**Kick-off: pneumatic lifting unit, 80 mm stroke**

Companies that run small-part assembly lines need a compact pneumatic lifting unit to raise, lower or push a gripper between two end positions. They do their own repairs. Every seal must therefore be replaceable with ordinary hand tools, and the guide must take fresh grease without being stripped. We plan 600 units a year.

**Performance**
- Stroke 80 mm in 0.4 s (200 mm/s mean), with speed adjustable each way.
- Payload 9 kg, lifted upright.
- 250 N out and 200 N back at 6 bar; 8 bar maximum.
- At the tool face, each alone: 17 N·m bending anywhere in the stroke; 30 N·m torsion retracted, 3 N·m extended.
- End positions repeat within 0.2 mm.
- Four separate air lines reach the tool, with no hose trailing from the moving end.

**Limits**
- Retracted, with fittings but without hoses: 200 mm long, 90 mm wide, 110 mm high.
- Mass 3.2 kg at most.
- IP42, 5 to 60 °C, filtered air.

**Must fit existing equipment**
- Both end faces: four M6 threads at 70 × 70 mm; two 6 mm dowels opposite each other on a 27 mm circle, 40° from upright; four M5 air ports at 17 × 58 mm.
- Tool face also: four M5 threads at 40 × 22 mm and two 4 mm dowels 42 mm apart.
- Units bolt to each other with two M8 screws 68 mm apart.
- Both sides accept the customers' T-nuts: 12 mm neck, 21 × 7 mm chamber.
- The customers' magnetic switches, which sit in slots 5.8 mm wide, must report both ends.
- Supply hoses are 6 mm.

We have our own machining, sheet-metal, grinding and assembly departments. Outside suppliers cover castings, mouldings, extrusions, forgings, springs, heat treatment, coatings and standard components.

## Design

Positions across the section are (u, v) from the centre line: u across, v up. Lengths run from the base face.

**1. The guide, not the lift, sets the size**

The moving parts weigh about 0.7 kg, so 9.7 kg must be lifted: 95 N. Speeding up at 2 m/s² to about 0.23 m/s, then running steadily, covers 80 mm in 0.4 s and takes 19 N more. That is well inside the 200 N asked for. The hard load is 30 N·m of torsion in a section under 90 mm wide.

**2. One 28 mm piston, bored into the body**

- Out: π/4 × 28² × 0.6 = 369 N.
- Back, with a 10 mm rod: π/4 × (28² − 10²) × 0.6 = 322 N.
- I allow 44 N for seal drag, an estimate still to be tested.
- The four tool lines (decision 6) push outward with 17 N each at 6 bar, so 322 − 44 − 67 = 211 N remains for the return.

A 25 mm bore would leave about 136 N on the same basis. Two 20 mm pistons give nearly the same area as one of 28 mm, but double the bores, glands and seals.

**3. Two guide rods on a diagonal**

Two 12 mm hardened rods stand at (−25.5, 22.5) and (25.5, −22.5), 68 mm apart. Each runs in two ball bushes of 12 × 22 × 32 mm, with centres 34.5 mm apart.

- Torsion, retracted: 30 000 / 68 = 441 N per rod. With the plate 17.8 mm ahead of the front bush's centre, that bush carries at most 441 × (34.5 + 17.8) / 34.5 = 669 N. Its static rating is 980 N.
- Torsion, extended: 44 N per rod and 169 N on the front bush.
- Bending, taken as 85 N on a 200 mm lever, extended: 42.5 × (313 + 34.5) / 34.5 = 428 N.

Rods side by side at mid-height do not fit. Only 11.6 mm lies between the gland's circlip groove and the T-slot, and a bush needs 22 mm. Four rods would need eight bushes and four parallel bores.

At full stroke the rod still reaches 4 mm past the rear bush's loaded balls.

**4. Rod joints that stay closed**

Each guide rod sits 4 mm deep in the face plate and is drawn up by an M6 × 25 screw of class 12.9. The screw runs free for 13 mm, so bedding costs it little preload. With 7.9 kN left, the joint opens at 7900 × 1.9 mm = 15 N·m, where 1.9 mm is the core radius of the rod's ring-shaped end face. Bending puts 85 × 211.5 / 2 = 9.0 N·m on it, and torsion at most 441 × 21.8 = 9.6 N·m.

The piston rod's socket is 10.5 mm wide, so that rod finds its own line and does not fight the guides.

**5. Rubber stops inside the cylinder**

A nitrile ring on each piston face stands 1.3 mm proud. One meets the base plate, the other the gland. The face plate stops 1.5 mm from the body, so even a fully flattened ring keeps the two apart.

Payload and slide arrive at 0.23 m/s with ½ × 9.7 × 0.23² = 0.26 J, and the air still pushes. At an estimated 1900 N/mm, the ring then gives about 0.8 mm and passes on 1.5 kN. Each ring is slit, so air reaches the whole piston at rest.

**6. Four telescoping air tubes**

Hollow guide rods would carry only two lines. I use four stainless tubes, 5.96 mm outside and 4 mm inside, at (±8.5, ±29). They move with the face plate and slide through lip seals in the body. Each is 105 mm long and at full stroke still reaches 1.9 mm behind its guide ring. The tube floats slightly in the face plate, which takes up small errors of position.

**7. Drive air and hoses stay on the fixed side**

Two banjo throttles for 6 mm hose stand on top, one on the base plate and one on the body. Each throttles the exhaust, which sets one direction's speed.

- Extend air enters through the base plate, behind the piston.
- Retract air enters round the gland's 22 mm nose, ahead of where the piston's lips stop.
- A passage under the bore leads retract air back to the base plate, so the unit can also be fed hose-free from its mounting face.

There is no electric part except the customers' switches.

**8. A magnet on the upper guide rod**

The piston is too far from a top slot. A 10 mm ring magnet on the rear end of the upper rod passes 7.5 mm under the slot's floor. The inner slot runs on into the base plate, because the retracted magnet lies there.

**9. An extruded body between milled plates**

At 600 a year we use 86 m of section, enough for a die. It gives T-slots, switch slots, rod voids and the return passage over the full length. Milling them from solid would mean deep undercut slots on every body. The wall between the upper bush and the switch slot is down to 1.5 mm.

**Making**

- Body: 6063-T6, extruded, sawn, bored, honed, anodised; the bore is then polished to Ra 0.4.
- Base and face plates: 6061-T6, 15.5 mm thick, milled and hard anodised. The face plate's guide sockets are bored in one holding.
- Piston, gland, seal cover, grease spacers: turned 6061-T6.
- Piston rod: stainless 303, turned and ground.
- Guide rods: hardened ground shafting, faced and tapped in the soft core.
- Air tubes: stainless 304, cut and ground.
- Tube glands, retainers, collars: turned brass. Tube guides: turned acetal.
- Stop rings: die-cut nitrile. Label: laser-cut film.
- Bought: ball bushes, rod bush, lip seals, guide band, O-rings, magnet, throttles, circlip, dowels, screws.

**Assembly**

1. Close the body's drillings. Slide in bushes and spacers from the front, and lock them with a button screw's head.
2. Fit tube guides, seals and glands, then the dowels.
3. Push the piston and rod in from the rear, so no lip crosses a port.
4. Fit gland, rod seal, cover and circlip from the front.
5. Fit the base plate with its set screws and O-rings.
6. Screw the guide rods to the face plate and the magnet to the upper rod, and slide this head in. Tighten the piston rod's screw extended, with the rod held by its flats.
7. Insert the tubes and screw in their retainers.
8. Fit throttles and label; leak-test every passage.

For service, the retainers come out with a 9 mm socket and the tubes are drawn. One screw then frees the whole head. Every seal lies behind a thread or a circlip. Grease goes in through a port in each side of the body.

**Check against the brief**

- Stroke 80 mm, speed adjustable each way: met. Time of 0.4 s: to be tested.
- Force: 325 N out and 211 N back by estimate; drag to be tested. With all four tool lines at 8 bar and the drive at 6, the return falls to about 189 N, below target. So one regulator must feed the drive and the tool lines alike, which the buyer has still to agree; the stop rings then have to be tested at 8 bar before release.
- Payload 9 kg: met, 114 N needed of at least 189 N by estimate.
- Bending and torsion: met. Bushes carry at most 428 and 669 N of 980 N, rod joints 9.6 of 15 N·m.
- Repeatability 0.2 mm: to be tested, since it rests on rubber.
- Four tool lines without trailing hoses: met.
- Envelope: met, 175 × 80 × 99 mm of 200 × 90 × 110 mm.
- Mass: met, 2.8 kg of 3.2 kg.
- IP42, 5 to 60 °C, tightness at 8 bar: to be tested.
- Mounting patterns, T-nuts, hoses: met. The patterns are drawn at the brief's spacings, the T-slots with a 12 mm neck and a 21 × 7 mm chamber, and the throttles take 6 mm hose. Set screws close the four tool ports 0.3 mm under the base face, since headed plugs would stand 2.5 mm proud and hold the unit off a flat machine face. Switching: to be tested, because the extended magnet stops just inside the rear ball bush, close to its steel load plates.
- Seal changes and greasing: met.

These hazards stay open, and the buyer's answer on them isn't in yet: there is no brake if the supply fails, and air trapped by an outside valve would still escape through a torn hose and drop the load. The machine must therefore fence off the load's whole path, and the load must be lowered or propped before anyone reaches in. Where a machine can't ensure that, the unit needs a rod lock, which isn't in the model yet. There is no adjustable damping, so the throttles must limit speed. The closing face plate can crush a finger, and the machine needs a guard there.

design.py (build123d, millimetres) builds the pieces and their assembly, and ends with product, the parts list, where each made piece names the folder of its shop programs. Its other words: bodies: what moves as one, the first standing still; joins: how the copies of a body hold; joints: a tree, each at 0 in the pose drawn; flexible: thin and springy; stops: copies that meet at the end of a range; cables: drawn only; order: each copy with the way it comes from, and how far; show: about six seconds of the product at work; stands: false if it is held, hung or bolted down; mounted: what a wall, door or bench holds; part_of: the larger machine; yearly: how many are made in a year; spec: the ratings, loads, sizes and flows of such a product; drives: what moves each axis; tools: tool points with their payload; tolerances: datums, sizes and fits that matter, by piece. Part 1 of 2:

FILE: design.py
"""Pneumatic stroke module, frame 80, stroke 80, with four telescoping tool passages.

The stroke runs along +y. A place in the section is (u, v) from the centre line: u along x, v along z.
Body and plates have their origin on the centre line in their rear face; round pieces are built along z."""

import math

from build123d import *


# ---------------------------------------------------------------- envelope
SIDE = 80
HALF = SIDE / 2
STROKE = 80
PLATE_T = 15.5  # base plate and face plate
BODY_L = 142.5
GAP = 1.5  # between body and face plate, retracted; more than a bumper can give
BODY_FRONT = PLATE_T + BODY_L
FACE_Y = BODY_FRONT + GAP
LENGTH = FACE_Y + PLATE_T
EDGE = 0.4  # broken edges of the plates
LEAD = 0.4  # lead-in of holes and shaft ends
PORT_LEAD = 0.2  # lead-in of an air port, which keeps its sealing face
PITCH = {3: 0.5, 4: 0.7, 5: 0.8, 6: 1, 8: 1.25, 12: 1}  # ISO metric coarse; M12 is fine


def core(thread):
    """The tap drill of a thread."""
    return math.ceil(round((thread - PITCH[thread]) * 10, 3)) / 10


def four(u, v):
    return [(-u, v), (u, v), (u, -v), (-u, -v)]


def opposite(u, v):
    return [(u, v), (-u, -v)]


# ---------------------------------------------------------------- mounting pattern of the plates
CORNER_M, CORNERS = 6, four(35, 35)
MOUNT_M, MOUNTS = 8, opposite(34, 0)  # threads in the base plate, holes in the face plate, in line with the T-slots, so that modules stack
SCREW_M, SCREWS = 6, four(20, 11)
SCREW_CLEAR, SCREW_HEAD_D, SCREW_HEAD_H, SCREW_KEY = 6.6, 10, 6, 5  # ISO 4762 M6
COUNTERBORE_D, BASE_COUNTERBORE = 11, 7
FACE_COUNTERBORE = 6.5
SCREW_L, ROD_SCREW_L = 20, 25  # base plate and piston rod; guide rods
BASE_SCREW_THREAD, BASE_SCREW_DRILL = 13, 16  # in the body
DOWEL_D, DOWELS = 4, opposite(21, 0)
DOWEL_L, DOWEL_IN_BODY, DOWEL_DRILL = 12, 7, 9  # ISO 8734
DOWEL_PRESS_D, DOWEL_SLIP_D = 3.97, 4.02  # the dowels stay in the body when the base plate comes off
LOCATOR_D, LOCATOR_DEPTH, LOCATOR_R, LOCATOR_ANGLE = 6, 9, 13.5, 130  # H7, for the user's dowels
LOCATORS = opposite(LOCATOR_R * math.cos(math.radians(LOCATOR_ANGLE)), LOCATOR_R * math.sin(math.radians(LOCATOR_ANGLE)))
TOOL_M, TOOL_THREAD, TOOL_DRILL = 5, 9, 10.5  # the gripper's screws in the tool face
NOTCH_W, NOTCH_DEPTH, NOTCH_HOLE = 14, 10, 9  # room for M8 heads behind the face plate

# ---------------------------------------------------------------- the extruded section
PROFILE_R = 0.4
T_MOUTH, T_LIP, T_WIDTH, T_HEIGHT = 12, 4.5, 21, 7
SENSOR_SLOTS = (-24.5, -32.5)
SENSOR_MOUTH, SENSOR_W, SENSOR_LIP, SENSOR_DEPTH, SENSOR_R = 5.8, 6.4, 1.2, 5, 1  # undercut slots for magnetic switches
ENTRY_W, ENTRY_L, ENTRY_DEPTH = 7, 7, SENSOR_DEPTH  # the inner slot runs on into the base plate
CYLINDER_VOID, CORNER_VOID, TUBE_VOID, RETURN_VOID = 25.5, 16, 7.5, 4  # as extruded, within 0.3
LABEL_Y, LABEL_L, LABEL_W, LABEL_DEPTH = 70.5, 44, 11.5, 0.5  # recess in the body's top
LABEL_T, LABEL_MARGIN = 0.3, 0.2

# ---------------------------------------------------------------- air ways
PORT_M, PORT_THREAD, PORT_DRILL = 5, 6.5, 8  # M5 air ports, ISO 16030
SMALL_M, SMALL_THREAD = 4, 4.5  # hose-free ports, grease ports
PLUG_L, SMALL_PLUG_L, PLUG_SUNK = 4, 3, 0.3  # set screws that close them; they bear 16 N at most, and are short, which leaves the cross drillings open
GALLERY_Y = 7.5  # plane of the base plate's cross drillings
GALLERY_V, GALLERY_DEPTH = 20, 41  # the extend gallery comes from the left at +v, the retract gallery from the right at -v
GALLERY_PLANES = (5.5, GALLERY_Y)  # extend, retract; the first passes behind the magnet's pocket
DIRECT_PORTS, DIRECT_PAST = opposite(-28, 23), 1  # hose-free ports: extend, retract; each is drilled so far past its gallery's middle
EXTEND_V, EXTEND_DEPTH = 11.5, 29.5  # the extend drilling opens behind the piston, beside its bumper
RISER_D, RISER_DEPTH = 3.8, 8.5  # from the base plate's inner face to a drilling
RETURN_V = 22  # retract passages above and below the bore
FEED_DEPTH = 34  # the upper one is drilled from the front
VALVE_Y, VALVE_DRILL = 137, 17.5  # the retract throttle on the body
CRESCENT_D, CRESCENT_W, CRESCENT_DEPTH, CRESCENT_OFF = 25, 3, 33, 9  # milled from the bore into both passages
TUBE_V = 29
TUBES = four(8.5, TUBE_V)  # the four tool passages
SIDE_PORT_U, SIDE_PORT_DEPTH = 15, 12  # their side ports
LINKS, LINK_D, LINK_DEPTH = four(10, TUBE_V), 10, 9.5  # chambers that join face port, side port and tube
# Each corner void breathes and drains downward through a groove in the base plate, under 1 mm deep for IP4X, so no drip runs into it
VENT_W, VENT_DEPTH = 2, 0.8
VENTS = [(way * u, top, bottom) for way in (-1, 1) for u, top, bottom in ((30, 18, 8), (25, -29, -HALF))]  # u, and v from and to: into a T-slot's roof, out of the underside

# O-rings as (bore, cord)
CYLINDER_RING, GLAND_RING, RETURN_RING, LINK_RING, TUBE_RING = (30, 1.5), (27, 1.5), (5, 1.5), (11, 1.5), (6, 1.5)
RING_DEPTH, RING_W = 1.15, 2  # their recesses and grooves

# ---------------------------------------------------------------- cylinder
BORE = 28
MOUTH_D, MOUTH_DEPTH, MOUTH_ANGLE = 28.6, 3.7, 30  # the bore's rear end is eased, and a cone leads the piston's lips in
ROD_D, ROD_PLAY = 10, 0.03
SOCKET_DEPTH = 4  # the three rods stand so deep in the face plate
ROD_SOCKET_D = 10.5  # the piston rod finds its own place before it is tightened
ROD_THREAD, ROD_DRILL = 16.5, 19.5  # M6 in the piston rod's end
ROD_STUD_M, ROD_STUD_L, ROD_RELIEF_D, ROD_RELIEF_W = 8, 14, 6.2, 2
ROD_FLATS, ROD_FLATS_L = 8, 5
ROD_LEAD = (0.4, 1)  # lead-in for seals: across, along
PISTON_D, PISTON_L, PISTON_LAND = 27.7, 26, 3
PISTON_SEAL_ID, PISTON_SEAL_H, PISTON_GROOVE_W = 22, 4, 4.5
BAND_ID, BAND_W, BAND_GROOVE_W, BAND_SLIT, BAND_PLAY = 25, 5.8, 6, 1.5, 0.04
PISTON_PILOT, PISTON_THREAD, PISTON_DRILL = 2, 18, 20  # depths under the front bumper's recess
BUMPER_OD, BUMPER_ID, BUMPER_T = 20, 12, 3  # nitrile of 90 Shore A
BUMPER_PROUD = 1.3  # all that it can give; less than GAP, so the face plate never meets the body
BUMPER_RECESS = BUMPER_T - BUMPER_PROUD
BUMPER_SLIT = 2  # lets the air inside the ring, so that the whole piston pushes off its stop
PISTON_Y = PLATE_T + BUMPER_PROUD
ROD_Y = PISTON_Y + PISTON_L - BUMPER_RECESS - PISTON_PILOT  # the rod's shoulder
ROD_L = FACE_Y + SOCKET_DEPTH - ROD_Y
GLAND_Y = PISTON_Y + PISTON_L + BUMPER_PROUD + STROKE  # its nose ends the stroke
GLAND_SEAT_D, GLAND_PLAY, NOSE_D, NOSE_L = 30, 0.05, 22, 7
CIRCLIP_D, CIRCLIP_T, CIRCLIP_GROOVE_D, CIRCLIP_GROOVE_W, CIRCLIP_EDGE = 32, 1.2, 33.7, 1.3, 2.6  # DIN 472 32 x 1.2
CIRCLIP_LUG, CIRCLIP_B, CIRCLIP_HOLE, CIRCLIP_GAP = 5.4, 3.2, 2.5, 6.6
CIRCLIP_DEPTH = CIRCLIP_EDGE + CIRCLIP_GROOVE_W
COVER_OD, COVER_ID, COVER_T = 31.8, 13, 4  # closes the rod seal's groove, and gives the circlip a square edge to bear on
GLAND_END_ROOM = 0.2  # behind the gland's shoulder; the air holds the gland forward against the circlip
GLAND_L = BODY_FRONT - CIRCLIP_EDGE - CIRCLIP_T - COVER_T - GLAND_Y
GLAND_SEAT_DEPTH = BODY_FRONT - GLAND_Y - NOSE_L + GLAND_END_ROOM
GLAND_MOUTH_DEPTH = CIRCLIP_EDGE + CIRCLIP_T + COVER_T + GLAND_END_ROOM  # wider than the seat, so the gland's O-ring passes the groove unhurt
GLAND_GROOVE_Z, GLAND_GROOVE_D = 12, 27.6
GLAND_CLEAR_D = 10.5
ROD_BUSH_OD, ROD_BUSH_L, ROD_BUSH_Z = 12, 15, 5
BUSH_GRIP = 0.04  # the rod bush is sold so far over its H7 seat
ROD_SEAL_OD, ROD_SEAL_H, ROD_SEAL_GROOVE_W, WIPER_L = 16, 4.5, 5, 1.8
LIP_SPREAD = 0.25  # each lip of a U-cup, as moulded, stands so far beyond the face that it presses on
LIP_LEAD = 0.5  # lead-in of a U-cup's seat

# ---------------------------------------------------------------- guide
GUIDE_U, GUIDE_V = 25.5, 22.5
GUIDES = opposite(-GUIDE_U, GUIDE_V)  # the first lies under the sensor slots and carries the magnet
GUIDE_D, GUIDE_PLAY = 12, 0.01  # h6 in H7
GUIDE_Y = 13  # rear end, retracted; extended, it still stands 4 behind the rear bush's loaded balls
GUIDE_L = FACE_Y + SOCKET_DEPTH - GUIDE_Y
GUIDE_CLEAR, GUIDE_STRETCH = 6.4, 8  # ISO 273 fine; the screw runs free so far into the rod, and so keeps its preload when the faces bed in
GUIDE_THREAD, GUIDE_DRILL = 21.5, 24.5
GUIDE_KEY, GUIDE_KEY_DEPTH, GUIDE_KEY_PILOT = 5, 3.5, 5  # a hexagon key in the rear end holds the rod while its screw is turned
KEY_RELIEF_D, KEY_RELIEF_R = 1.5, 2.2  # the socket is milled, so its corners are relieved
BUSH_OD, BUSH_L, BUSH_PLAY = 22, 32, 0.02  # ball bush, ISO 10285 series 3, in an H7 seat; its balls bear in the middle 20
SPACER_L, SPACER_OD, SPACER_ID, SPACER_GROOVE_D, SPACER_GROOVE_W, SPACER_HOLE, SPACER_EDGE = 2.5, 21.8, 14, 19.5, 1.1, 1, 0.2
BUSH_END_ROOM = 0.3
BUSH_SEAT_DEPTH = BUSH_END_ROOM + 2 * BUSH_L + SPACER_L
BUSH_Y = BODY_FRONT - BUSH_SEAT_DEPTH
BUSH_SCREW_M, BUSH_SCREW_L, BUSH_SCREW_THREAD, BUSH_SCREW_DRILL = 5, 8, 9.5, 12  # its head laps over the front bush and keeps both in
BUTTON_D, BUTTON_H, BUTTON_TOP_D, BUTTON_RIM, BUTTON_KEY = 9.5, 2.75, 3.8, 0.4, 3  # ISO 7380 M5
BUSH_SCREW_R, BUSH_SCREW_ANGLE = 14.6, 18  # from the rod, and from upright
BUSH_SCREWS = opposite(BUSH_SCREW_R * math.sin(math.radians(BUSH_SCREW_ANGLE)) - GUIDE_U, GUIDE_V - BUSH_SCREW_R * math.cos(math.radians(BUSH_SCREW_ANGLE)))
BUTTON_ROOM_D = 10.5  # over each head, in the face plate
GREASE_Y = BUSH_Y + BUSH_L + SPACER_L / 2 - PLATE_T  # grease port over the spacer, on the body
GREASE_V, GREASE_DEPTH = 20, 7
MAGNET_OD, MAGNET_ID, MAGNET_T = 10, 3.4, 3  # thinner than the rod, so it passes the bushes; extended, it stops in the rear bush's polymer end
MAGNET_SCREW_M, MAGNET_SCREW_L, MAGNET_THREAD, MAGNET_DRILL = 3, 12, 10, 12
SUNK_HEAD_D, SUNK_HEAD_KEY = 6.72, 2  # ISO 10642 M3
POCKET_D = 14
POCKET_DEPTHS = (PLATE_T - GUIDE_Y + MAGNET_T + GAP, PLATE_T - GUIDE_Y + GAP)  # in the base plate, behind each rod

# ---------------------------------------------------------------- telescoping tubes
TUBE_D, TUBE_ID, TUBE_L = 5.96, 4, 105  # ground from tube 6 x 1
TUBE_LEAD = (0.3, 0.8)
SMALL_LEAD = 0.3
NUT_M, NUT_NOSE_D, NUT_SUNK = 12, 10.6, 0.1  # M12 x 1 of glands and retainers; each stops on its nose, just under the face
# in the body, from behind: a guide ring, a lip seal with wiper, and a screwed gland
TUBE_SEAL_OD, TUBE_SEAL_H, TUBE_SEAL_GROOVE_W, TUBE_WIPER_L = 9, 2.8, 3.2, 1.2
TUBE_GUIDE_OD, TUBE_GUIDE_ID, TUBE_GUIDE_L = 8.9, 6.1, 3
TUBE_GLAND_L, TUBE_GLAND_NOSE, TUBE_GLAND_ID, TUBE_GLAND_THREAD = 7.4, 2.6, 7.5, 6
TUBE_GLAND_KEY, TUBE_GLAND_KEY_DEPTH, TUBE_GLAND_PILOT = 8, 3.5, 4.5
TUBE_GLAND_DEPTH = TUBE_GLAND_L + NUT_SUNK
TUBE_SEAT_DEPTH = TUBE_GLAND_DEPTH + TUBE_SEAL_GROOVE_W + TUBE_GUIDE_L
# in the face plate, from the tool face: the tube with its collar, and a screwed retainer that holds the O-ring and has the tool's port
TUBE_CLEAR, RETAINER_FLOOR = 6.6, 2
COLLAR_OD, COLLAR_ID, COLLAR_L, COLLAR_PLAY = 8, 5.93, 2.5, 0.2
RETAINER_L = PLATE_T - RETAINER_FLOOR - NUT_SUNK
RETAINER_NOSE, RETAINER_THREAD = 5, 10
RETAINER_HEX, RETAINER_HEX_H = 9, 3  # its head, whose top is the port's sealing face
WRENCH_ROOM_D, WRENCH_ROOM_DEPTH = 14.5, RETAINER_HEX_H + NUT_SUNK  # round that head, for a socket wrench
SEAL_POCKET_D, SEAL_POCKET_DEPTH = 8.3, COLLAR_L + COLLAR_PLAY + RING_W
TUBE_PILOT_D, TUBE_PILOT_DEPTH, TUBE_FLOAT = 6.5, SEAL_POCKET_DEPTH + 1.5, 0.3  # the tube's lead-in ends beyond its O-ring
RETAINER_Y = FACE_Y + RETAINER_FLOOR
TUBE_Y = RETAINER_Y + TUBE_PILOT_DEPTH - TUBE_FLOAT - TUBE_L

# ---------------------------------------------------------------- bought fittings
PORT_STUD_L = 4
WASHER_D, WASHER_T = 8.5, 1
BANJO_W, BANJO_H, BANJO_BALL_D, BANJO_BORE = 9.4, 10.8, 14.4, 6
VALVE_AXIS_Z = WASHER_T + BANJO_H / 2
NECK_D, NECK_END, HOSE_SOCKET_D, HOSE_SOCKET_END = 8.2, 7.6, 11, 18.4
NECK_BLEND = 0.55
HOSE_D, HOSE_LEAD, COLLET_D, RELEASE_D, RELEASE_FROM, RELEASE_END = 6.1, 0.6, 8, 10.8, 19, 21
STUD_FLANGE_D, STUD_FLANGE_H, STUD_HEX, STUD_HEX_H = 9, 0.8, 8, 3.5
STUD_CAP_D, STUD_CAP_H, STUD_RIM_D, STUD_RIM_H = 7, 2.3, 5.4, 0.6
VALVE_H = WASHER_T + BANJO_H + STUD_FLANGE_H + STUD_HEX_H + STUD_CAP_H + STUD_RIM_H
NEEDLE_D, NEEDLE_SLOT, NEEDLE_SEAT_D, VALVE_WAY_D = 3.8, (0.7, 1), 2.2, 3

REAR, FRONT, TOP, BOTTOM, LEFT, RIGHT = (0, -1, 0), (0, 1, 0), (0, 0, 1), (0, 0, -1), (-1, 0, 0), (1, 0, 0)
LOW = (Align.CENTER, Align.CENTER, Align.MIN)
HIGH = (Align.CENTER, Align.CENTER, Align.MAX)


# ================================================================ features
def across(places, y):
    """Places of the section, as points in the plane at y."""
    return [(u, y, v) for u, v in places]


def on(face, points):
    """Locations on a face, with z pointing out of it."""
    return Locations(*[Plane(origin=point, z_dir=face) for point in points])


def hole(*steps, lead=LEAD, point=False):
    """A hole down from z = 0 in steps of (diameter, depth), with a lead-in, and a flat floor or a drill's point."""
    outline, top = [(0, 0), (steps[0][0] / 2 + lead, 0)] if lead else [(0, 0)], -lead
    for d, depth in steps:
        outline += [(d / 2, top), (d / 2, -depth)]
        top = -depth
    outline.append((0, top - point * steps[-1][0] / 2 / math.tan(math.radians(59))))
    with BuildPart() as cutter:
        with BuildSketch(Plane.XZ):
            Polygon(*outline[::-1], align=None)
        revolve(axis=Axis.Z)
    return cutter.part


def tapped(thread, length, depth, lead=LEAD):
    """A thread of that length in a drilled hole of that depth."""
    return hole((thread, length), (core(thread), depth), lead=lead, point=True)


def eased_mouth(d, depth):
    """A wider mouth of a bore, and the cone that leads a seal on from it."""
    with BuildPart() as cutter:
        add(hole((d, depth), lead=SMALL_LEAD))
        with Locations((0, 0, -depth)):
            Cone(0, d / 2, d / 2 / math.tan(math.radians(MOUTH_ANGLE)), align=HIGH)
    return cutter.part


def nut_seat(length, depth):
    """The thread of a tube gland or retainer, and the flat floor that its nose stops on."""
    return hole((NUT_M, length), (core(NUT_M), depth), lead=PORT_LEAD)


def cut(cutter):
    add(cutter, mode=Mode.SUBTRACT)


def ring(outer, inner, length, z=0):
    """A plain ring that stands on z: a groove's room, or a sleeve."""
    with BuildPart() as sleeve:
        with BuildSketch(Plane.XY.offset(z)):
            Circle(outer / 2)
            Circle(inner / 2, mode=Mode.SUBTRACT)
        extrude(amount=length)
    return sleeve.part


def hexagon(flats, z, length):
    with BuildPart() as prism:
        with BuildSketch(Plane.XY.offset(z)):
            RegularPolygon(flats / 2, 6, major_radius=False)
        extrude(amount=length)
    return prism.part


def rims(builder, d, *heights):
    """The circular edges of diameter d at these heights."""
    return [e for e in builder.edges().filter_by(GeomType.CIRCLE) if abs(2 * e.radius - d) < 1e-4 and any(abs(e.arc_center.Z - z) < 1e-4 for z in heights)]


def outside(o_ring):
    return o_ring[0] + 2 * o_ring[1]


# ================================================================ body and plates
def body_section(cylinder=BORE):
    """The extruded section; its x is u and its y is v."""
    with BuildSketch() as section:
        Rectangle(SIDE, SIDE)
        with PolarLocations(HALF - T_LIP, 2):  # T-slots
            Rectangle(2 * T_LIP, T_MOUTH, align=(Align.MIN, Align.CENTER), mode=Mode.SUBTRACT)
            Rectangle(T_HEIGHT, T_WIDTH, align=(Align.MAX, Align.CENTER), mode=Mode.SUBTRACT)
        with Locations(*[(u, HALF) for u in SENSOR_SLOTS]):  # mouths of the sensor slots
            Rectangle(SENSOR_MOUTH, SENSOR_DEPTH, mode=Mode.SUBTRACT)
        fillet([v for v in section.vertices() if not HALF - SENSOR_DEPTH < v.Y < HALF - SENSOR_LIP], PROFILE_R)
        with Locations(*[(u, HALF - SENSOR_LIP) for u in SENSOR_SLOTS]):
            RectangleRounded(SENSOR_W, SENSOR_DEPTH - SENSOR_LIP, SENSOR_R, align=(Align.CENTER, Align.MAX), mode=Mode.SUBTRACT)
        Circle(cylinder / 2, mode=Mode.SUBTRACT)
        with Locations(*four(GUIDE_U, GUIDE_V)):  # two take the guide rods, two even out the walls
            Circle(CORNER_VOID / 2, mode=Mode.SUBTRACT)
        with Locations(*TUBES):
            Circle(TUBE_VOID / 2, mode=Mode.SUBTRACT)
        with Locations((0, -RETURN_V)):
            Circle(RETURN_VOID / 2, mode=Mode.SUBTRACT)
    return section.sketch


def make_body():
    with BuildPart() as body:
        with BuildSketch(Plane.XZ):
            add(body_section())
        extrude(amount=-BODY_L)
        # rear face: screws, dowels and the piston's lead-in
        with on(REAR, across(SCREWS, 0)):
            cut(tapped(SCREW_M, BASE_SCREW_THREAD, BASE_SCREW_DRILL))
        with on(REAR, across(DOWELS, 0)):
            cut(hole((DOWEL_PRESS_D, DOWEL_DRILL), point=True))
        with on(REAR, [(0, 0, 0)]):
            cut(eased_mouth(MOUTH_D, MOUTH_DEPTH))
        # front face: seats of the gland, the ball bushes and the tube seals
        with on(FRONT, [(0, BODY_L, 0)]):
            cut(hole((GLAND_SEAT_D, GLAND_SEAT_DEPTH), lead=0))
            cut(eased_mouth(CIRCLIP_D, GLAND_MOUTH_DEPTH))
            cut(ring(CIRCLIP_GROOVE_D, BORE, CIRCLIP_GROOVE_W, -CIRCLIP_DEPTH))
        with on(FRONT, across(GUIDES, BODY_L)):
            cut(hole((BUSH_OD, BUSH_SEAT_DEPTH)))
        with on(FRONT, across(BUSH_SCREWS, BODY_L)):
            cut(tapped(BUSH_SCREW_M, BUSH_SCREW_THREAD, BUSH_SCREW_DRILL, PORT_LEAD))
        with on(FRONT, across(TUBES, BODY_L)):
            cut(nut_seat(TUBE_GLAND_THREAD, TUBE_GLAND_DEPTH))
            cut(hole((TUBE_SEAL_OD, TUBE_SEAT_DEPTH), lead=0))
        with on(FRONT, across(TUBES, BODY_L - TUBE_GLAND_DEPTH)):  # the cone that leads the seal's lip in
            Cone(0, TUBE_SEAL_OD / 2 + LEAD, (TUBE_SEAL_OD / 2 + LEAD) / math.tan(math.radians(MOUTH_ANGLE)), align=HIGH, mode=Mode.SUBTRACT)
        # retract air: throttle port, upper and lower passage, and the crescents that open them into the bore
        with on(TOP, [(0, VALVE_Y, HALF)]):
            cut(tapped(PORT_M, PORT_THREAD, PORT_DRILL, PORT_LEAD))
            cut(hole((core(SMALL_M), VALVE_DRILL), lead=0, point=True))
        with on(FRONT, [(0, BODY_L, RETURN_V)]):
            cut(tapped(PORT_M, PORT_THREAD, FEED_DEPTH, PORT_LEAD))
        with on(FRONT, [(0, BODY_L, -RETURN_V)]):
            cut(tapped(PORT_M, PORT_THREAD, PORT_DRILL, PORT_LEAD))
        with on(FRONT, [(0, BODY_L - CRESCENT_DEPTH, 0)]):
            Cylinder(GLAND_SEAT_D / 2, CRESCENT_W, align=LOW, mode=Mode.SUBTRACT)  # a ring groove ends the running bore
        with on(FRONT, across(opposite(0, CRESCENT_OFF), BODY_L - CRESCENT_DEPTH)):
            Cylinder(CRESCENT_D / 2, CRESCENT_W, align=LOW, mode=Mode.SUBTRACT)
        # grease ports of the ball bushes
        for face, way in ((RIGHT, 1), (LEFT, -1)):
            with on(face, [(way * HALF, GREASE_Y, -way * GREASE_V)]):
                cut(hole((SMALL_M, GREASE_DEPTH)))
        # recess for the type label
        with BuildSketch(Plane.XY.offset(HALF)):
            with Locations((0, LABEL_Y)):
                SlotOverall(LABEL_L, LABEL_W, rotation=90)
        extrude(amount=-LABEL_DEPTH, mode=Mode.SUBTRACT)
    return body.part


def make_base_plate():
    with BuildPart() as plate:
        Box(SIDE, PLATE_T, SIDE, align=(Align.CENTER, Align.MIN, Align.CENTER))
        chamfer(plate.edges().filter_by_position(Axis.Y, 0, PLATE_T / 2), EDGE)  # the inner face meets the body flush
        # base face: mounting threads, dowel holes and the screws into the body
        for places, thread in ((CORNERS, CORNER_M), (MOUNTS, MOUNT_M)):
            with on(REAR, across(places, 0)):
                cut(hole((thread, PLATE_T)))
        with on(REAR, across(SCREWS, 0)):
            cut(hole((COUNTERBORE_D, BASE_COUNTERBORE), (SCREW_CLEAR, PLATE_T), lead=PORT_LEAD))
        with on(REAR, across(LOCATORS, 0)):
            cut(hole((LOCATOR_D, LOCATOR_DEPTH), lead=PORT_LEAD, point=True))
        with on(FRONT, across(DOWELS, PLATE_T)):
            cut(hole((DOWEL_SLIP_D, PLATE_T)))
        # tool passages: face port, side port and the chamber that joins them to the tube
        with on(REAR, across(TUBES, 0)):
            cut(hole((PORT_M, PLATE_T - LINK_DEPTH), lead=PORT_LEAD))
        for face, v in ((TOP, HALF), (BOTTOM, -HALF)):
            with on(face, across([(-SIDE_PORT_U, v), (SIDE_PORT_U, v)], GALLERY_Y)):
                cut(tapped(PORT_M, PORT_THREAD, SIDE_PORT_DEPTH, PORT_LEAD))
        with on(FRONT, across(LINKS, PLATE_T)):
            cut(hole((outside(LINK_RING), RING_DEPTH), (LINK_D, LINK_DEPTH), lead=0))
        # drive air: throttle port, hose-free ports, their galleries, and the risers to the body
        with on(TOP, [(0, GALLERY_Y, HALF)]):
            cut(tapped(PORT_M, PORT_THREAD, PORT_DRILL, PORT_LEAD))
            cut(hole((core(SMALL_M), EXTEND_DEPTH), lead=0, point=True))
        for port, y, face, way in zip(DIRECT_PORTS, GALLERY_PLANES, (LEFT, RIGHT), (-1, 1)):
            with on(REAR, across([port], 0)):
                cut(tapped(SMALL_M, SMALL_THREAD, y + DIRECT_PAST))
            with on(face, [(way * HALF, y, -way * GALLERY_V)]):
                cut(tapped(PORT_M, PORT_THREAD, GALLERY_DEPTH, PORT_LEAD))
        with on(FRONT, across([(0, EXTEND_V), (0, -RETURN_V)], PLATE_T)):
            cut(hole((RISER_D, RISER_DEPTH), lead=0, point=True))
        with on(FRONT, [(0, PLATE_T, -RETURN_V)]):
            cut(hole((outside(RETURN_RING), RING_DEPTH), lead=0))
        # inner face: the cylinder's O-ring, the pockets behind the guide rods, and the vents
        with on(FRONT, [(0, PLATE_T, 0)]):
            cut(ring(sum(CYLINDER_RING) + RING_W, sum(CYLINDER_RING) - RING_W, RING_DEPTH, -RING_DEPTH))
        for place, depth in zip(GUIDES, POCKET_DEPTHS):
            with on(FRONT, across([place], PLATE_T)):
                cut(hole((POCKET_D, depth), lead=0))
        with BuildSketch(Plane.XZ.offset(-PLATE_T)):
            for u, top, bottom in VENTS:
                with Locations((u, (top + bottom) / 2)):
                    SlotCenterToCenter(top - bottom, VENT_W, rotation=90)
        extrude(amount=VENT_DEPTH, mode=Mode.SUBTRACT)
        # entry of the inner sensor slot
        with BuildSketch(Plane.XY.offset(HALF)):
            with Locations((SENSOR_SLOTS[0], PLATE_T)):
                SlotOverall(2 * ENTRY_L, ENTRY_W, rotation=90)
        extrude(amount=-ENTRY_DEPTH, mode=Mode.SUBTRACT)
    return plate.part


def make_face_plate():
    with BuildPart() as plate:
        Box(SIDE, PLATE_T, SIDE, align=(Align.CENTER, Align.MIN, Align.CENTER))
        chamfer(plate.edges(), EDGE)
        # back: notches for M8 screw heads, sockets of the rods, room for the bush screws
        with BuildSketch(Plane.XZ):
            with PolarLocations(HALF, 2):
                SlotCenterToCenter(2 * (HALF - MOUNTS[0][0]), NOTCH_W)
        extrude(amount=-NOTCH_DEPTH, mode=Mode.SUBTRACT)
        with on(REAR, across(MOUNTS, 0)):
            Hole(NOTCH_HOLE / 2, PLATE_T)
        with on(REAR, across(GUIDES, 0)):
            cut(hole((GUIDE_D, SOCKET_DEPTH)))
        with on(REAR, [(0, 0, 0)]):
            cut(hole((ROD_SOCKET_D, SOCKET_DEPTH)))
        with on(REAR, across(BUSH_SCREWS, 0)):
            cut(hole((BUTTON_ROOM_D, BUTTON_H), lead=0))
        # tool face: the rods' screws, the tubes' seats, the tool's threads and dowel holes
        for places, clear in ((GUIDES, GUIDE_CLEAR), ([(0, 0)], SCREW_CLEAR)):
            with on(FRONT, across(places, PLATE_T)):
                cut(hole((COUNTERBORE_D, FACE_COUNTERBORE), (clear, PLATE_T - SOCKET_DEPTH), lead=PORT_LEAD))
        with on(FRONT, across(TUBES, PLATE_T)):
            cut(hole((WRENCH_ROOM_D, WRENCH_ROOM_DEPTH), (TUBE_CLEAR, PLATE_T), lead=PORT_LEAD))
        with on(FRONT, across(TUBES, PLATE_T - WRENCH_ROOM_DEPTH)):
            cut(nut_seat(RETAINER_THREAD - WRENCH_ROOM_DEPTH, RETAINER_L - RETAINER_HEX_H))
        chamfer([e for e in plate.edges().filter_by(GeomType.CIRCLE) if abs(2 * e.radius - TUBE_CLEAR) < 1e-4 and abs(e.arc_center.Y) < 1e-4], PORT_LEAD)
        with on(FRONT, across(CORNERS, PLATE_T)):
            cut(hole((CORNER_M, PLATE_T)))
        with on(FRONT, across(SCREWS, PLATE_T)):
            cut(tapped(TOOL_M, TOOL_THREAD, TOOL_DRILL))
        for places, d in ((DOWELS, DOWEL_D), (LOCATORS, LOCATOR_D)):
            with on(FRONT, across(places, PLATE_T)):
                cut(hole((d, LOCATOR_DEPTH), lead=PORT_LEAD, point=True))
    return plate.part


def make_type_label():
    with BuildPart() as label:
        with BuildSketch():
            SlotOverall(LABEL_L - 2 * LABEL_MARGIN, LABEL_W - 2 * LABEL_MARGIN)
        extrude(amount=LABEL_T)
    return label.part


# ================================================================ cylinder
def make_piston():
    with BuildPart() as piston:
        Cylinder(PISTON_D / 2, PISTON_L, align=LOW)
        chamfer(piston.edges().filter_by(GeomType.CIRCLE), LEAD)
        for z in (PISTON_LAND, PISTON_L - PISTON_LAND - PISTON_GROOVE_W):  # a lip seal for each way
            cut(ring(BORE, PISTON_SEAL_ID, PISTON_GROOVE_W, z))
        cut(ring(BORE, BAND_ID, BAND_GROOVE_W, (PISTON_L - BAND_GROOVE_W) / 2))
        for face, z in ((BOTTOM, 0), (TOP, PISTON_L)):
            with on(face, [(0, 0, z)]):
                cut(hole((BUMPER_OD, BUMPER_RECESS), lead=SMALL_LEAD))
        with Locations((0, 0, PISTON_L - BUMPER_RECESS)):  # the rod's pilot and thread are blind, so no air passes the piston
            cut(hole((ROD_D, PISTON_PILOT), (ROD_STUD_M, PISTON_THREAD), (core(ROD_STUD_M), PISTON_DRILL), lead=SMALL_LEAD))
    return piston.part


def make_piston_rod():
    d = ROD_D - ROD_PLAY
    with BuildPart() as rod:
        with BuildSketch(Plane.XZ):
            Polygon((0, 0), (d / 2 - SMALL_LEAD, 0), (d / 2, SMALL_LEAD), (d / 2, ROD_L - ROD_LEAD[1]), (d / 2 - ROD_LEAD[0], ROD_L), (0, ROD_L), align=None)
        revolve(axis=Axis.Z)
        Cylinder(ROD_STUD_M / 2, ROD_STUD_L, align=HIGH)
        chamfer(rims(rod, ROD_STUD_M, -ROD_STUD_L), (ROD_STUD_M - ROD_RELIEF_D) / 2)
        cut(ring(ROD_D, ROD_RELIEF_D, ROD_RELIEF_W, -ROD_RELIEF_W))
        with Locations((0, 0, ROD_L)):
            cut(tapped(SCREW_M, ROD_THREAD, ROD_DRILL, PORT_LEAD))
        with Locations((0, 0, ROD_L - SOCKET_DEPTH)):  # spanner flats, ahead of the wiper
            with PolarLocations(ROD_FLATS / 2, 2):
                Box(ROD_D, ROD_D, ROD_FLATS_L, align=(Align.MIN, Align.CENTER, Align.MAX), mode=Mode.SUBTRACT)
    return rod.part


def make_gland():
    d = GLAND_SEAT_D - GLAND_PLAY
    with BuildPart() as gland:
        Cylinder(NOSE_D / 2, NOSE_L, align=LOW)  # the retract air flows round the nose
        with Locations((0, 0, NOSE_L)):
            Cylinder(d / 2, GLAND_L - NOSE_L, align=LOW)
        chamfer(rims(gland, NOSE_D, 0) + rims(gland, d, NOSE_L, GLAND_L), LEAD)
        cut(ring(GLAND_SEAT_D, GLAND_GROOVE_D, RING_W, GLAND_GROOVE_Z))
        with Locations((0, 0, GLAND_L)):  # the seal's groove is open to the front
            cut(hole((ROD_SEAL_OD, ROD_SEAL_GROOVE_W), (ROD_BUSH_OD, GLAND_L - ROD_BUSH_Z), (GLAND_CLEAR_D, GLAND_L), lead=LIP_LEAD))
        chamfer(rims(gland, ROD_BUSH_OD, GLAND_L - ROD_SEAL_GROOVE_W), SMALL_LEAD)
    return gland.part


def make_seal_cover():
    with BuildPart() as cover:
        Cylinder(COVER_OD / 2, COVER_T, align=LOW)
        Hole(COVER_ID / 2)
    return cover.part


def make_bumper():
    with BuildPart() as bumper:
        with BuildSketch():
            Circle(BUMPER_OD / 2)
            Circle(BUMPER_ID / 2, mode=Mode.SUBTRACT)
            Rectangle(BUMPER_SLIT, BUMPER_OD, align=(Align.CENTER, Align.MIN), mode=Mode.SUBTRACT)
        extrude(amount=BUMPER_T)
    return bumper.part


# ================================================================ guide
def make_guide_rod():
    r, (drop, run) = (GUIDE_D - GUIDE_PLAY) / 2, ROD_LEAD
    with BuildPart() as rod:
        with BuildSketch(Plane.XZ):  # the rear end leads into the ball bushes
            Polygon((0, 0), (r - drop, 0), (r, run), (r, GUIDE_L - LEAD), (r - LEAD, GUIDE_L), (0, GUIDE_L), align=None)
        revolve(axis=Axis.Z)
        with Locations((0, 0, GUIDE_L)):  # the face plate's screw
            cut(hole((GUIDE_CLEAR, GUIDE_STRETCH), lead=PORT_LEAD, point=True))
            cut(tapped(SCREW_M, GUIDE_THREAD, GUIDE_DRILL, 0))
        with on(BOTTOM, [(0, 0, 0)]):  # the key's socket, and the magnet's thread behind it; both rods are alike
            cut(hole((GUIDE_KEY, GUIDE_KEY_PILOT), lead=LIP_LEAD, point=True))
            cut(tapped(MAGNET_SCREW_M, MAGNET_THREAD, MAGNET_DRILL, 0))
        with BuildSketch() as socket:
            RegularPolygon(GUIDE_KEY / 2, 6, major_radius=False)
            with PolarLocations(KEY_RELIEF_R, 6):
                Circle(KEY_RELIEF_D / 2)
        extrude(socket.sketch, amount=GUIDE_KEY_DEPTH, mode=Mode.SUBTRACT)
    return rod.part


def make_grease_spacer():
    with BuildPart() as spacer:
        Cylinder(SPACER_OD / 2, SPACER_L, align=LOW)
        chamfer(spacer.edges().filter_by(GeomType.CIRCLE), SPACER_EDGE)
        Hole(SPACER_ID / 2)
        cut(ring(BUSH_OD, SPACER_GROOVE_D, SPACER_GROOVE_W, (SPACER_L - SPACER_GROOVE_W) / 2))
        with on(RIGHT, [(0, 0, SPACER_L / 2)]):
            Cylinder(SPACER_HOLE / 2, BUSH_OD, mode=Mode.SUBTRACT)
    return spacer.part


# ================================================================ tool passages
def make_air_tube():
    r, (drop, run) = TUBE_D / 2, TUBE_LEAD
    with BuildPart() as tube:
        with BuildSketch(Plane.XZ):
            Polygon((TUBE_ID / 2, 0), (r - drop, 0), (r, run), (r, TUBE_L - run), (r - drop, TUBE_L), (TUBE_ID / 2, TUBE_L), align=None)
        revolve(axis=Axis.Z)
    return tube.part


def chamfered_ring(outer, inner, length):
    with BuildPart() as bush:
        Cylinder(outer / 2, length, align=LOW)
        Hole(inner / 2)
        chamfer(rims(bush, outer, 0, length) + rims(bush, inner, 0, length), SMALL_LEAD)
    return bush.part


def make_tube_guide():
    return chamfered_ring(TUBE_GUIDE_OD, TUBE_GUIDE_ID, TUBE_GUIDE_L)


def make_tube_collar():
    return chamfered_ring(COLLAR_OD, COLLAR_ID, COLLAR_L)


def nut_blank(nose, length):
    """The outside of a tube gland or retainer: a plain nose on z = 0, then the thread, chamfered at both ends."""
    r, rise = NUT_NOSE_D / 2, (NUT_M - NUT_NOSE_D) / 2
    with BuildPart() as blank:
        with BuildSketch(Plane.XZ):
            Polygon((0, 0), (r, 0), (r, nose), (r + rise, nose + rise), (r + rise, length - rise), (r, length), (0, length), align=None)
        revolve(axis=Axis.Z)
    return blank.part


def make_tube_gland():
    with BuildPart() as gland:
        add(nut_blank(TUBE_GLAND_NOSE, TUBE_GLAND_L))
        with Locations((0, 0, TUBE_GLAND_L)):  # the seal's heel bears on the nose, and its wiper stands in the bore
            cut(hole((TUBE_GLAND_KEY, TUBE_GLAND_PILOT), lead=LIP_LEAD, point=True))
        Hole(TUBE_GLAND_ID / 2)
        cut(hexagon(TUBE_GLAND_KEY, TUBE_GLAND_L - TUBE_GLAND_KEY_DEPTH, TUBE_GLAND_KEY_DEPTH))
    return gland.part


def make_tube_retainer():
    with BuildPart() as retainer:
        add(hexagon(RETAINER_HEX, RETAINER_L - RETAINER_HEX_H, RETAINER_HEX_H))
        with Locations((0, 0, RETAINER_L)):  # the hexagon's corners are turned off
            Cone(RETAINER_HEX / 2 + RETAINER_HEX_H, RETAINER_HEX / 2, RETAINER_HEX_H, align=HIGH, mode=Mode.INTERSECT)
        add(nut_blank(RETAINER_NOSE, RETAINER_L - RETAINER_HEX_H))
        with on(BOTTOM, [(0, 0, 0)]):  # room for collar and O-ring, and for the tube's end
            cut(hole((SEAL_POCKET_D, SEAL_POCKET_DEPTH), (TUBE_PILOT_D, TUBE_PILOT_DEPTH), lead=SMALL_LEAD))
        with Locations((0, 0, RETAINER_L)):  # the tool's port
            cut(hole((PORT_M, RETAINER_L - TUBE_PILOT_DEPTH), lead=PORT_LEAD))
    return retainer.part


# ================================================================ bought pieces
def make_o_ring(bore, cord):
    with BuildPart() as o_ring:
        Torus((bore + cord) / 2, cord / 2)
    return o_ring.part


def lip_seal(inner, outer, h, wiper=0):
    """A U-cup as moulded: the heel lies on z = 0, the lips open to +z, and a wiper lip stands behind the heel."""
    r, w = inner / 2, (outer - inner) / 2
    spread = LIP_SPREAD / w
    lips = [(0.93, 0), (0.95, 0.4), (1 + spread, 0.82), (0.95, 1), (0.75, 1), (0.5, 0.55), (0.25, 1), (0.05, 1), (-spread, 0.82), (0.07, 0.4), (0.07, 0)]
    outline = [(r + a * w, b * h) for a, b in lips]
    if wiper:
        outline += [(r, -wiper), (r + 0.15 * w, -wiper), (r + 0.45 * w, 0)]
    with BuildPart() as seal:
        with BuildSketch(Plane.XZ):
            Polygon(*outline, align=None)
        revolve(axis=Axis.Z)
    return seal.part


def make_piston_seal():
    return lip_seal(PISTON_SEAL_ID, BORE, PISTON_SEAL_H)


def make_rod_seal():
    return lip_seal(ROD_D - ROD_PLAY, ROD_SEAL_OD, ROD_SEAL_H, WIPER_L)


def make_tube_seal():
    return lip_seal(TUBE_D, TUBE_SEAL_OD, TUBE_SEAL_H, TUBE_WIPER_L)


def make_guide_band():
    with BuildPart() as band:
        add(ring(BORE - BAND_PLAY, BAND_ID, BAND_W))
        Box(BAND_SLIT, BORE, BAND_W, align=(Align.CENTER, Align.MAX, Align.MIN), mode=Mode.SUBTRACT)
    return band.part


def make_rod_bush():
    with BuildPart() as bush:
        add(ring(ROD_BUSH_OD + BUSH_GRIP, ROD_D + 0.02, ROD_BUSH_L))
        chamfer(bush.edges().filter_by(GeomType.CIRCLE), SMALL_LEAD)
    return bush.part


def make_ball_bush():
    with BuildPart() as bush:
        Cylinder((BUSH_OD - BUSH_PLAY) / 2, BUSH_L, align=LOW)
        chamfer(bush.edges().filter_by(GeomType.CIRCLE), LEAD)
        for face, z in ((BOTTOM, 0), (TOP, BUSH_L)):  # shield or seal lies a little inside each end
            with on(face, [(0, 0, z)]):
                Hole(SPACER_ID / 2, 0.6)
        Hole(GUIDE_D / 2 + 0.02)
    return bush.part


def make_circlip():
    outer = CIRCLIP_GROOVE_D / 2
    reach, apart = outer - CIRCLIP_LUG + CIRCLIP_HOLE, CIRCLIP_GAP / 2 + CIRCLIP_HOLE
    turn = math.asin(apart / reach)
    with BuildPart() as clip:
        with BuildSketch() as flat:
            Circle(outer + CIRCLIP_B)
            with Locations((0, -0.2 * CIRCLIP_B)):
                Circle(outer - 0.8 * CIRCLIP_B, mode=Mode.SUBTRACT)  # the ring thins toward its lugs
            with Locations(Location((0, 0, 0), (0, 0, math.degrees(turn)))):
                with Locations((-CIRCLIP_GAP / 4, -outer)):
                    Rectangle(2 * CIRCLIP_HOLE + CIRCLIP_GAP / 2, 2 * CIRCLIP_LUG)
            mirror(about=Plane.YZ)
            Circle(outer, mode=Mode.INTERSECT)
            Rectangle(CIRCLIP_GAP, 2 * outer, align=(Align.CENTER, Align.MAX), mode=Mode.SUBTRACT)
            fillet(flat.vertices(), 0.2 * CIRCLIP_B)
            with Locations(*[(side * apart, -reach * math.cos(turn)) for side in (-1, 1)]):
                Circle(CIRCLIP_HOLE / 2, mode=Mode.SUBTRACT)
        extrude(amount=CIRCLIP_T)
    return clip.part


def make_magnet():
    with BuildPart() as magnet:
        Cylinder(MAGNET_OD / 2, MAGNET_T, align=LOW)
        chamfer(magnet.edges().filter_by(GeomType.CIRCLE), SMALL_LEAD)
        with Locations((0, 0, MAGNET_T)):
            CounterSinkHole(MAGNET_ID / 2, SUNK_HEAD_D / 2, counter_sink_angle=90)
    return magnet.part


def make_dowel():
    with BuildPart() as pin:
        Cylinder(DOWEL_D / 2, DOWEL_L, align=LOW)
        chamfer(pin.edges().filter_by(GeomType.CIRCLE), SMALL_LEAD)
    return pin.part


def make_cap_screw(length):
    with BuildPart() as screw:
        Cylinder(SCREW_HEAD_D / 2, SCREW_HEAD_H, align=LOW)
        Cylinder(SCREW_M / 2, length, align=HIGH)
        chamfer(rims(screw, SCREW_HEAD_D, SCREW_HEAD_H), 0.5)
        chamfer(rims(screw, SCREW_M, -length), 0.6)
        cut(hexagon(SCREW_KEY, 0.45 * SCREW_HEAD_H, SCREW_HEAD_H))
    return screw.part


def make_button_screw():
    with BuildPart() as screw:
        with BuildSketch(Plane.XZ):
            with BuildLine():
                Polyline((BUTTON_TOP_D / 2, BUTTON_H), (0, BUTTON_H), (0, 0), (BUTTON_D / 2, 0), (BUTTON_D / 2, BUTTON_RIM))
                RadiusArc((BUTTON_D / 2, BUTTON_RIM), (BUTTON_TOP_D / 2, BUTTON_H), -BUSH_SCREW_M)
            make_face()
        revolve(axis=Axis.Z)
        Cylinder(BUSH_SCREW_M / 2, BUSH_SCREW_L, align=HIGH)
        chamfer(rims(screw, BUSH_SCREW_M, -BUSH_SCREW_L), 0.6)
        cut(hexagon(BUTTON_KEY, 0.4 * BUTTON_H, BUTTON_H))
    return screw.part


def make_countersunk_screw():
    head = (SUNK_HEAD_D - MAGNET_SCREW_M) / 2
    with BuildPart() as screw:
        Cone(MAGNET_SCREW_M / 2, SUNK_HEAD_D / 2, head, align=HIGH)
        Cylinder(MAGNET_SCREW_M / 2, MAGNET_SCREW_L, align=HIGH)
        chamfer(rims(screw, MAGNET_SCREW_M, -MAGNET_SCREW_L), SMALL_LEAD)
        cut(hexagon(SUNK_HEAD_KEY, -0.7 * head, head))
    return screw.part


def make_set_screw(thread, length):
    with BuildPart() as screw:
        Cylinder(thread / 2, length, align=HIGH)
        chamfer(rims(screw, thread, -length), 0.12 * thread)
        chamfer(rims(screw, thread, 0), 0.06 * thread)
        cut(hexagon(thread / 2, -0.39 * length, length))
    return screw.part


def along_socket(start):
    """The plane across a throttle's hose socket, so far from the stud."""
    return Plane(origin=(start, 0, VALVE_AXIS_Z), z_dir=RIGHT)

def make_throttle_banjo():
    with BuildPart() as banjo:
        with Locations((0, 0, VALVE_AXIS_Z)):
            Box(BANJO_W, BANJO_W, BANJO_H)
            Sphere(BANJO_BALL_D / 2, mode=Mode.INTERSECT)
        with Locations(along_socket(0)):
            Cylinder(NECK_D / 2, NECK_END, align=LOW)
        fillet(banjo.edges().filter_by(GeomType.CIRCLE).filter_by(lambda e: abs(2 * e.radius - NECK_D) < 1e-4).sort_by(Axis.X)[0], NECK_BLEND)
        with Locations(along_socket(NECK_END)):
            Cylinder(HOSE_SOCKET_D / 2, HOSE_SOCKET_END - NECK_END, align=LOW)
        chamfer([e for e in banjo.edges().filter_by(GeomType.CIRCLE) if abs(2 * e.radius - HOSE_SOCKET_D) < 1e-4], SMALL_LEAD)
        with Locations(along_socket(HOSE_SOCKET_END)):  # the collet and its release ring
            Cylinder(COLLET_D / 2, RELEASE_FROM - HOSE_SOCKET_END, align=LOW)
        with Locations(along_socket(RELEASE_FROM)):
            Cylinder(RELEASE_D / 2, RELEASE_END - RELEASE_FROM, align=LOW)
        fillet([e for e in banjo.edges().filter_by(GeomType.CIRCLE) if abs(2 * e.radius - RELEASE_D) < 1e-4], 0.5)
        with Locations(along_socket(RELEASE_END)):
            cut(hole((HOSE_D, RELEASE_END - NECK_END), (VALVE_WAY_D, RELEASE_END), lead=HOSE_LEAD))
        with Locations((0, 0, VALVE_AXIS_Z)):
            Cylinder(BANJO_BORE / 2, BANJO_H, mode=Mode.SUBTRACT)
            Cylinder(BANJO_BORE / 2 + 0.8, VALVE_WAY_D + 1, mode=Mode.SUBTRACT)  # air reaches the stud whichever way the banjo points
    return banjo.part


def make_throttle_stud():
    flange = WASHER_T + BANJO_H
    cap = flange + STUD_FLANGE_H + STUD_HEX_H
    with BuildPart() as stud:
        add(hexagon(STUD_HEX, flange + STUD_FLANGE_H, STUD_HEX_H))
        with Locations((0, 0, cap)):  # the hexagon's corners are turned off
            Cone(STUD_HEX / 2 + 2 * STUD_HEX_H, STUD_HEX / 2, STUD_HEX_H, align=HIGH, mode=Mode.INTERSECT)
        for d, low, high in ((PORT_M, -PORT_STUD_L, WASHER_T), (BANJO_BORE, WASHER_T, flange), (STUD_FLANGE_D, flange, flange + STUD_FLANGE_H),
                             (STUD_CAP_D, cap, cap + STUD_CAP_H), (STUD_RIM_D, cap + STUD_CAP_H, VALVE_H)):
            with Locations((0, 0, low)):
                Cylinder(d / 2, high - low, align=LOW)
        fillet(rims(stud, STUD_CAP_D, cap + STUD_CAP_H), 0.6)
        chamfer(rims(stud, STUD_RIM_D, VALVE_H) + rims(stud, PORT_M, -PORT_STUD_L), SMALL_LEAD)
        cut(ring(NEEDLE_D + 0.5, NEEDLE_D, STUD_RIM_H, VALVE_H - STUD_RIM_H))  # the needle's head, and its screwdriver slot
        with Locations(Location((0, 0, VALVE_H), (0, 0, -50))):
            Box(NEEDLE_D + 0.2, *NEEDLE_SLOT, align=HIGH, mode=Mode.SUBTRACT)
        with on(BOTTOM, [(0, 0, -PORT_STUD_L)]):
            cut(hole((NEEDLE_SEAT_D, PORT_STUD_L + VALVE_AXIS_Z + VALVE_WAY_D), lead=0))
        with Locations(along_socket(0)):
            Cylinder(VALVE_WAY_D / 2, 2 * BANJO_BORE, mode=Mode.SUBTRACT)
    return stud.part


def make_throttle_washer():
    return ring(WASHER_D, PORT_M, WASHER_T)


# ================================================================ places in the product
CENTRE = (0, 0)
VALVES = [(0, GALLERY_Y, SIDE), (0, PLATE_T + VALVE_Y, SIDE)]  # extend, retract
BANJO_TURNS, STUD_TURNS = (0, 10), (30, 90)  # the banjos swivel


def spot(place, y):
    return (place[0], y, HALF + place[1])


def forward(place, y):
    """A round piece on a line of the section, with its z toward the face plate."""
    return Location(spot(place, y), (-90, 0, 0))


def backward(place, y):
    return Location(spot(place, y), (90, 0, 0))


def sunk(face, place, y):
    """A set screw just under the face that it closes."""
    return Plane(origin=spot(place, y), z_dir=face).offset(-PLUG_SUNK).location


# M5 set screws: the tool passages' side ports, the two galleries, the two retract passages, the tool passages' ports in the base face
PLUGS = [*[(TOP if v > 0 else BOTTOM, (u, v), GALLERY_Y) for u, v in four(SIDE_PORT_U, HALF)],
         (LEFT, (-HALF, GALLERY_V), GALLERY_PLANES[0]), (RIGHT, (HALF, -GALLERY_V), GALLERY_PLANES[1]),
         *[(FRONT, place, BODY_FRONT) for place in opposite(0, RETURN_V)], *[(REAR, place, 0) for place in TUBES]]
# M4 set screws: the hose-free ports, the grease ports
SMALL_PLUGS = [*[(REAR, place, 0) for place in DIRECT_PORTS], (LEFT, (-HALF, GREASE_V), PLATE_T + GREASE_Y),
               (RIGHT, (HALF, -GREASE_V), PLATE_T + GREASE_Y)]

if __name__ == "__main__":
    guide_rod, ball_bush, spacer, bush_screw = make_guide_rod(), make_ball_bush(), make_grease_spacer(), make_button_screw()
    piston_seal, bumper, dowel = make_piston_seal(), make_bumper(), make_dowel()
    air_tube, collar, retainer = make_air_tube(), make_tube_collar(), make_tube_retainer()
    tube_guide, tube_seal, tube_gland = make_tube_guide(), make_tube_seal(), make_tube_gland()
    tube_ring, link_ring = make_o_ring(*TUBE_RING), make_o_ring(*LINK_RING)
    screw, rod_screw = make_cap_screw(SCREW_L), make_cap_screw(ROD_SCREW_L)
    plug, small_plug = make_set_screw(PORT_M, PLUG_L), make_set_screw(SMALL_M, SMALL_PLUG_L)
    banjo, stud, washer = make_throttle_banjo(), make_throttle_stud(), make_throttle_washer()
    assembly = Compound(children=[
        Location(spot(CENTRE, PLATE_T)) * make_body(),  # Body-1
        Location(spot(CENTRE, 0)) * make_base_plate(),  # Base plate-1
        Location(spot(CENTRE, FACE_Y)) * make_face_plate(),  # Face plate-1
        Location((0, PLATE_T + LABEL_Y, SIDE - LABEL_DEPTH), (0, 0, 90)) * make_type_label(),  # Type label-1
        *[backward(p, BASE_COUNTERBORE) * screw for p in SCREWS],  # Base screw
        *[forward(p, PLATE_T + DOWEL_IN_BODY - DOWEL_L) * dowel for p in DOWELS],  # Dowel
        forward(CENTRE, PISTON_Y) * make_piston(),  # Piston-1
        forward(CENTRE, ROD_Y) * make_piston_rod(),  # Piston rod-1
        backward(CENTRE, PISTON_Y + PISTON_LAND + PISTON_GROOVE_W) * piston_seal,  # Piston seal-1
        forward(CENTRE, PISTON_Y + PISTON_L - PISTON_LAND - PISTON_GROOVE_W) * piston_seal,  # Piston seal-2
        forward(CENTRE, PISTON_Y + (PISTON_L - BAND_W) / 2) * make_guide_band(),  # Guide band-1
        backward(CENTRE, PISTON_Y + BUMPER_RECESS) * bumper,  # Bumper-1
        forward(CENTRE, PISTON_Y + PISTON_L - BUMPER_RECESS) * bumper,  # Bumper-2
        forward(CENTRE, GLAND_Y) * make_gland(),  # Gland-1
        forward(CENTRE, GLAND_Y + ROD_BUSH_Z) * make_rod_bush(),  # Rod bush-1
        backward(CENTRE, GLAND_Y + GLAND_L) * make_rod_seal(),  # Rod seal-1
        forward(CENTRE, GLAND_Y + GLAND_L) * make_seal_cover(),  # Seal cover-1
        forward(CENTRE, GLAND_Y + GLAND_GROOVE_Z + RING_W / 2) * make_o_ring(*GLAND_RING),  # Gland O-ring-1
        forward(CENTRE, GLAND_Y + GLAND_L + COVER_T) * make_circlip(),  # Gland circlip-1
        forward(CENTRE, PLATE_T - RING_DEPTH / 2) * make_o_ring(*CYLINDER_RING),  # Cylinder O-ring-1
        forward((0, -RETURN_V), PLATE_T - RING_DEPTH / 2) * make_o_ring(*RETURN_RING),  # Retract O-ring-1
        *[forward(p, GUIDE_Y) * guide_rod for p in GUIDES],  # Guide rod
        *[forward(p, BUSH_Y) * ball_bush for p in GUIDES],  # Rear ball bush
        *[forward(p, BUSH_Y + BUSH_L) * spacer for p in GUIDES],  # Grease spacer
        *[forward(p, BUSH_Y + BUSH_L + SPACER_L) * ball_bush for p in GUIDES],  # Ball bush
        *[forward(p, BODY_FRONT) * bush_screw for p in BUSH_SCREWS],  # Bush screw
        backward(GUIDES[0], GUIDE_Y) * make_magnet(),  # Magnet-1
        backward(GUIDES[0], GUIDE_Y - MAGNET_T) * make_countersunk_screw(),  # Magnet screw-1
        *[forward(p, LENGTH - FACE_COUNTERBORE) * rod_screw for p in GUIDES],  # Rod screw
        forward(CENTRE, LENGTH - FACE_COUNTERBORE) * screw,  # Piston rod screw-1
        *[forward(p, BODY_FRONT - TUBE_SEAT_DEPTH) * tube_guide for p in TUBES],  # Tube guide
        *[backward(p, BODY_FRONT - TUBE_GLAND_DEPTH) * tube_seal for p in TUBES],  # Tube seal
        *[forward(p, BODY_FRONT - TUBE_GLAND_DEPTH) * tube_gland for p in TUBES],  # Tube gland
        *[forward(p, TUBE_Y) * air_tube for p in TUBES],  # Air tube
        *[forward(p, RETAINER_Y) * collar for p in TUBES],  # Tube collar
        *[forward(p, RETAINER_Y + SEAL_POCKET_DEPTH - RING_W / 2) * tube_ring for p in TUBES],  # Tube O-ring
        *[forward(p, RETAINER_Y) * retainer for p in TUBES],  # Tube retainer
        *[forward(p, PLATE_T - RING_DEPTH / 2) * link_ring for p in LINKS],  # Passage O-ring
        *[sunk(*where) * plug for where in PLUGS],  # Set screw M5
        *[sunk(*where) * small_plug for where in SMALL_PLUGS],  # Set screw M4
        *[Location(p) * washer for p in VALVES],  # Throttle washer
        *[Location(p, (0, 0, turn)) * banjo for p, turn in zip(VALVES, BANJO_TURNS)],  # Throttle banjo
        *[Location(p, (0, 0, turn)) * stud for p, turn in zip(VALVES, STUD_TURNS)],  # Throttle stud
    ])


def copies(piece, *numbers):
    return [f"{piece}-{n}" for n in numbers]


def put(names, way, travel):
    return {"put": [names] if isinstance(names, str) else names, "from": list(way), "travel": travel}


def thread(male, d, start, end):
    return {"male": male, "d": d, "pitch": PITCH[d], "from": [0, 0, start], "to": [0, 0, end]}


def nut_threads(y, length):
    """The four M12 x 1 threads in the front face of the body or the face plate."""
    return [{"male": False, "d": NUT_M, "pitch": PITCH[NUT_M], "from": start, "to": end} for start, end in zip(across(TUBES, y), across(TUBES, y - length))]


def held(datum_r, datum_z, r, z, *more):
    """A turned piece with one face held to 0.05 from another."""
    return {"general": "ISO 2768-mK", "datums": [[datum_r, 0, datum_z]], "features": [{"at": [r, 0, z], "place": 0.05}, *more]}


def o_ring(size):
    return {"bought": f"ORING {size[0]}x{size[1]}", "material": "rubber NBR", "finish": "black rubber"}


FOUR = (1, 2, 3, 4)
OLIVE = "#6b5c49 anodised aluminium"
THROTTLE = {"bought": "one-way throttle valve, banjo, M5, push-in 6 mm, exhaust, 10 bar", "material": "brass", "finish": "nickel"}
BALL_BUSH = "linear ball bush 12 x 22 x 32, ISO 10285 series 3, polymer cage with steel load plates, {}, 1160 N, static 980 N"
U_CUP = "polyurethane rubber TPU, 85 Shore A"
BAR = 6  # working pressure; 8 at most
LEVER = 200

product = {
    "name": "Pneumatic stroke module, linear lifting unit",
    "yearly": 600,
    "part_of": "pick-and-place handling system",
    "stands": False,
    "mounted": ["Base plate-1"],
    "pieces": {
        "Body": {"folder": "body", "material": "aluminium 6063-T6", "finish": "matt silver anodised aluminium", "threads": nut_threads(BODY_L, TUBE_GLAND_THREAD)},
        "Base plate": {"folder": "base_plate", "material": "aluminium 6061-T6", "finish": OLIVE},
        "Face plate": {"folder": "face_plate", "material": "aluminium 6061-T6", "finish": OLIVE,
                       "threads": nut_threads(PLATE_T - WRENCH_ROOM_DEPTH, RETAINER_THREAD - WRENCH_ROOM_DEPTH)},
        "Type label": {"folder": "type_label", "material": "PET", "finish": "#3a3fa8 plastic"},
        "Piston": {"folder": "piston", "material": "aluminium 6061-T6", "finish": "anodised aluminium",
                   "threads": [thread(False, ROD_STUD_M, PISTON_L - BUMPER_RECESS - PISTON_PILOT, PISTON_L - BUMPER_RECESS - PISTON_THREAD)]},
        "Piston rod": {"folder": "piston_rod", "material": "stainless steel 303", "finish": "ground steel",
                       "threads": [thread(True, ROD_STUD_M, -ROD_RELIEF_W, -ROD_STUD_L)]},
        "Gland": {"folder": "gland", "material": "aluminium 6061-T6", "finish": "anodised aluminium"},
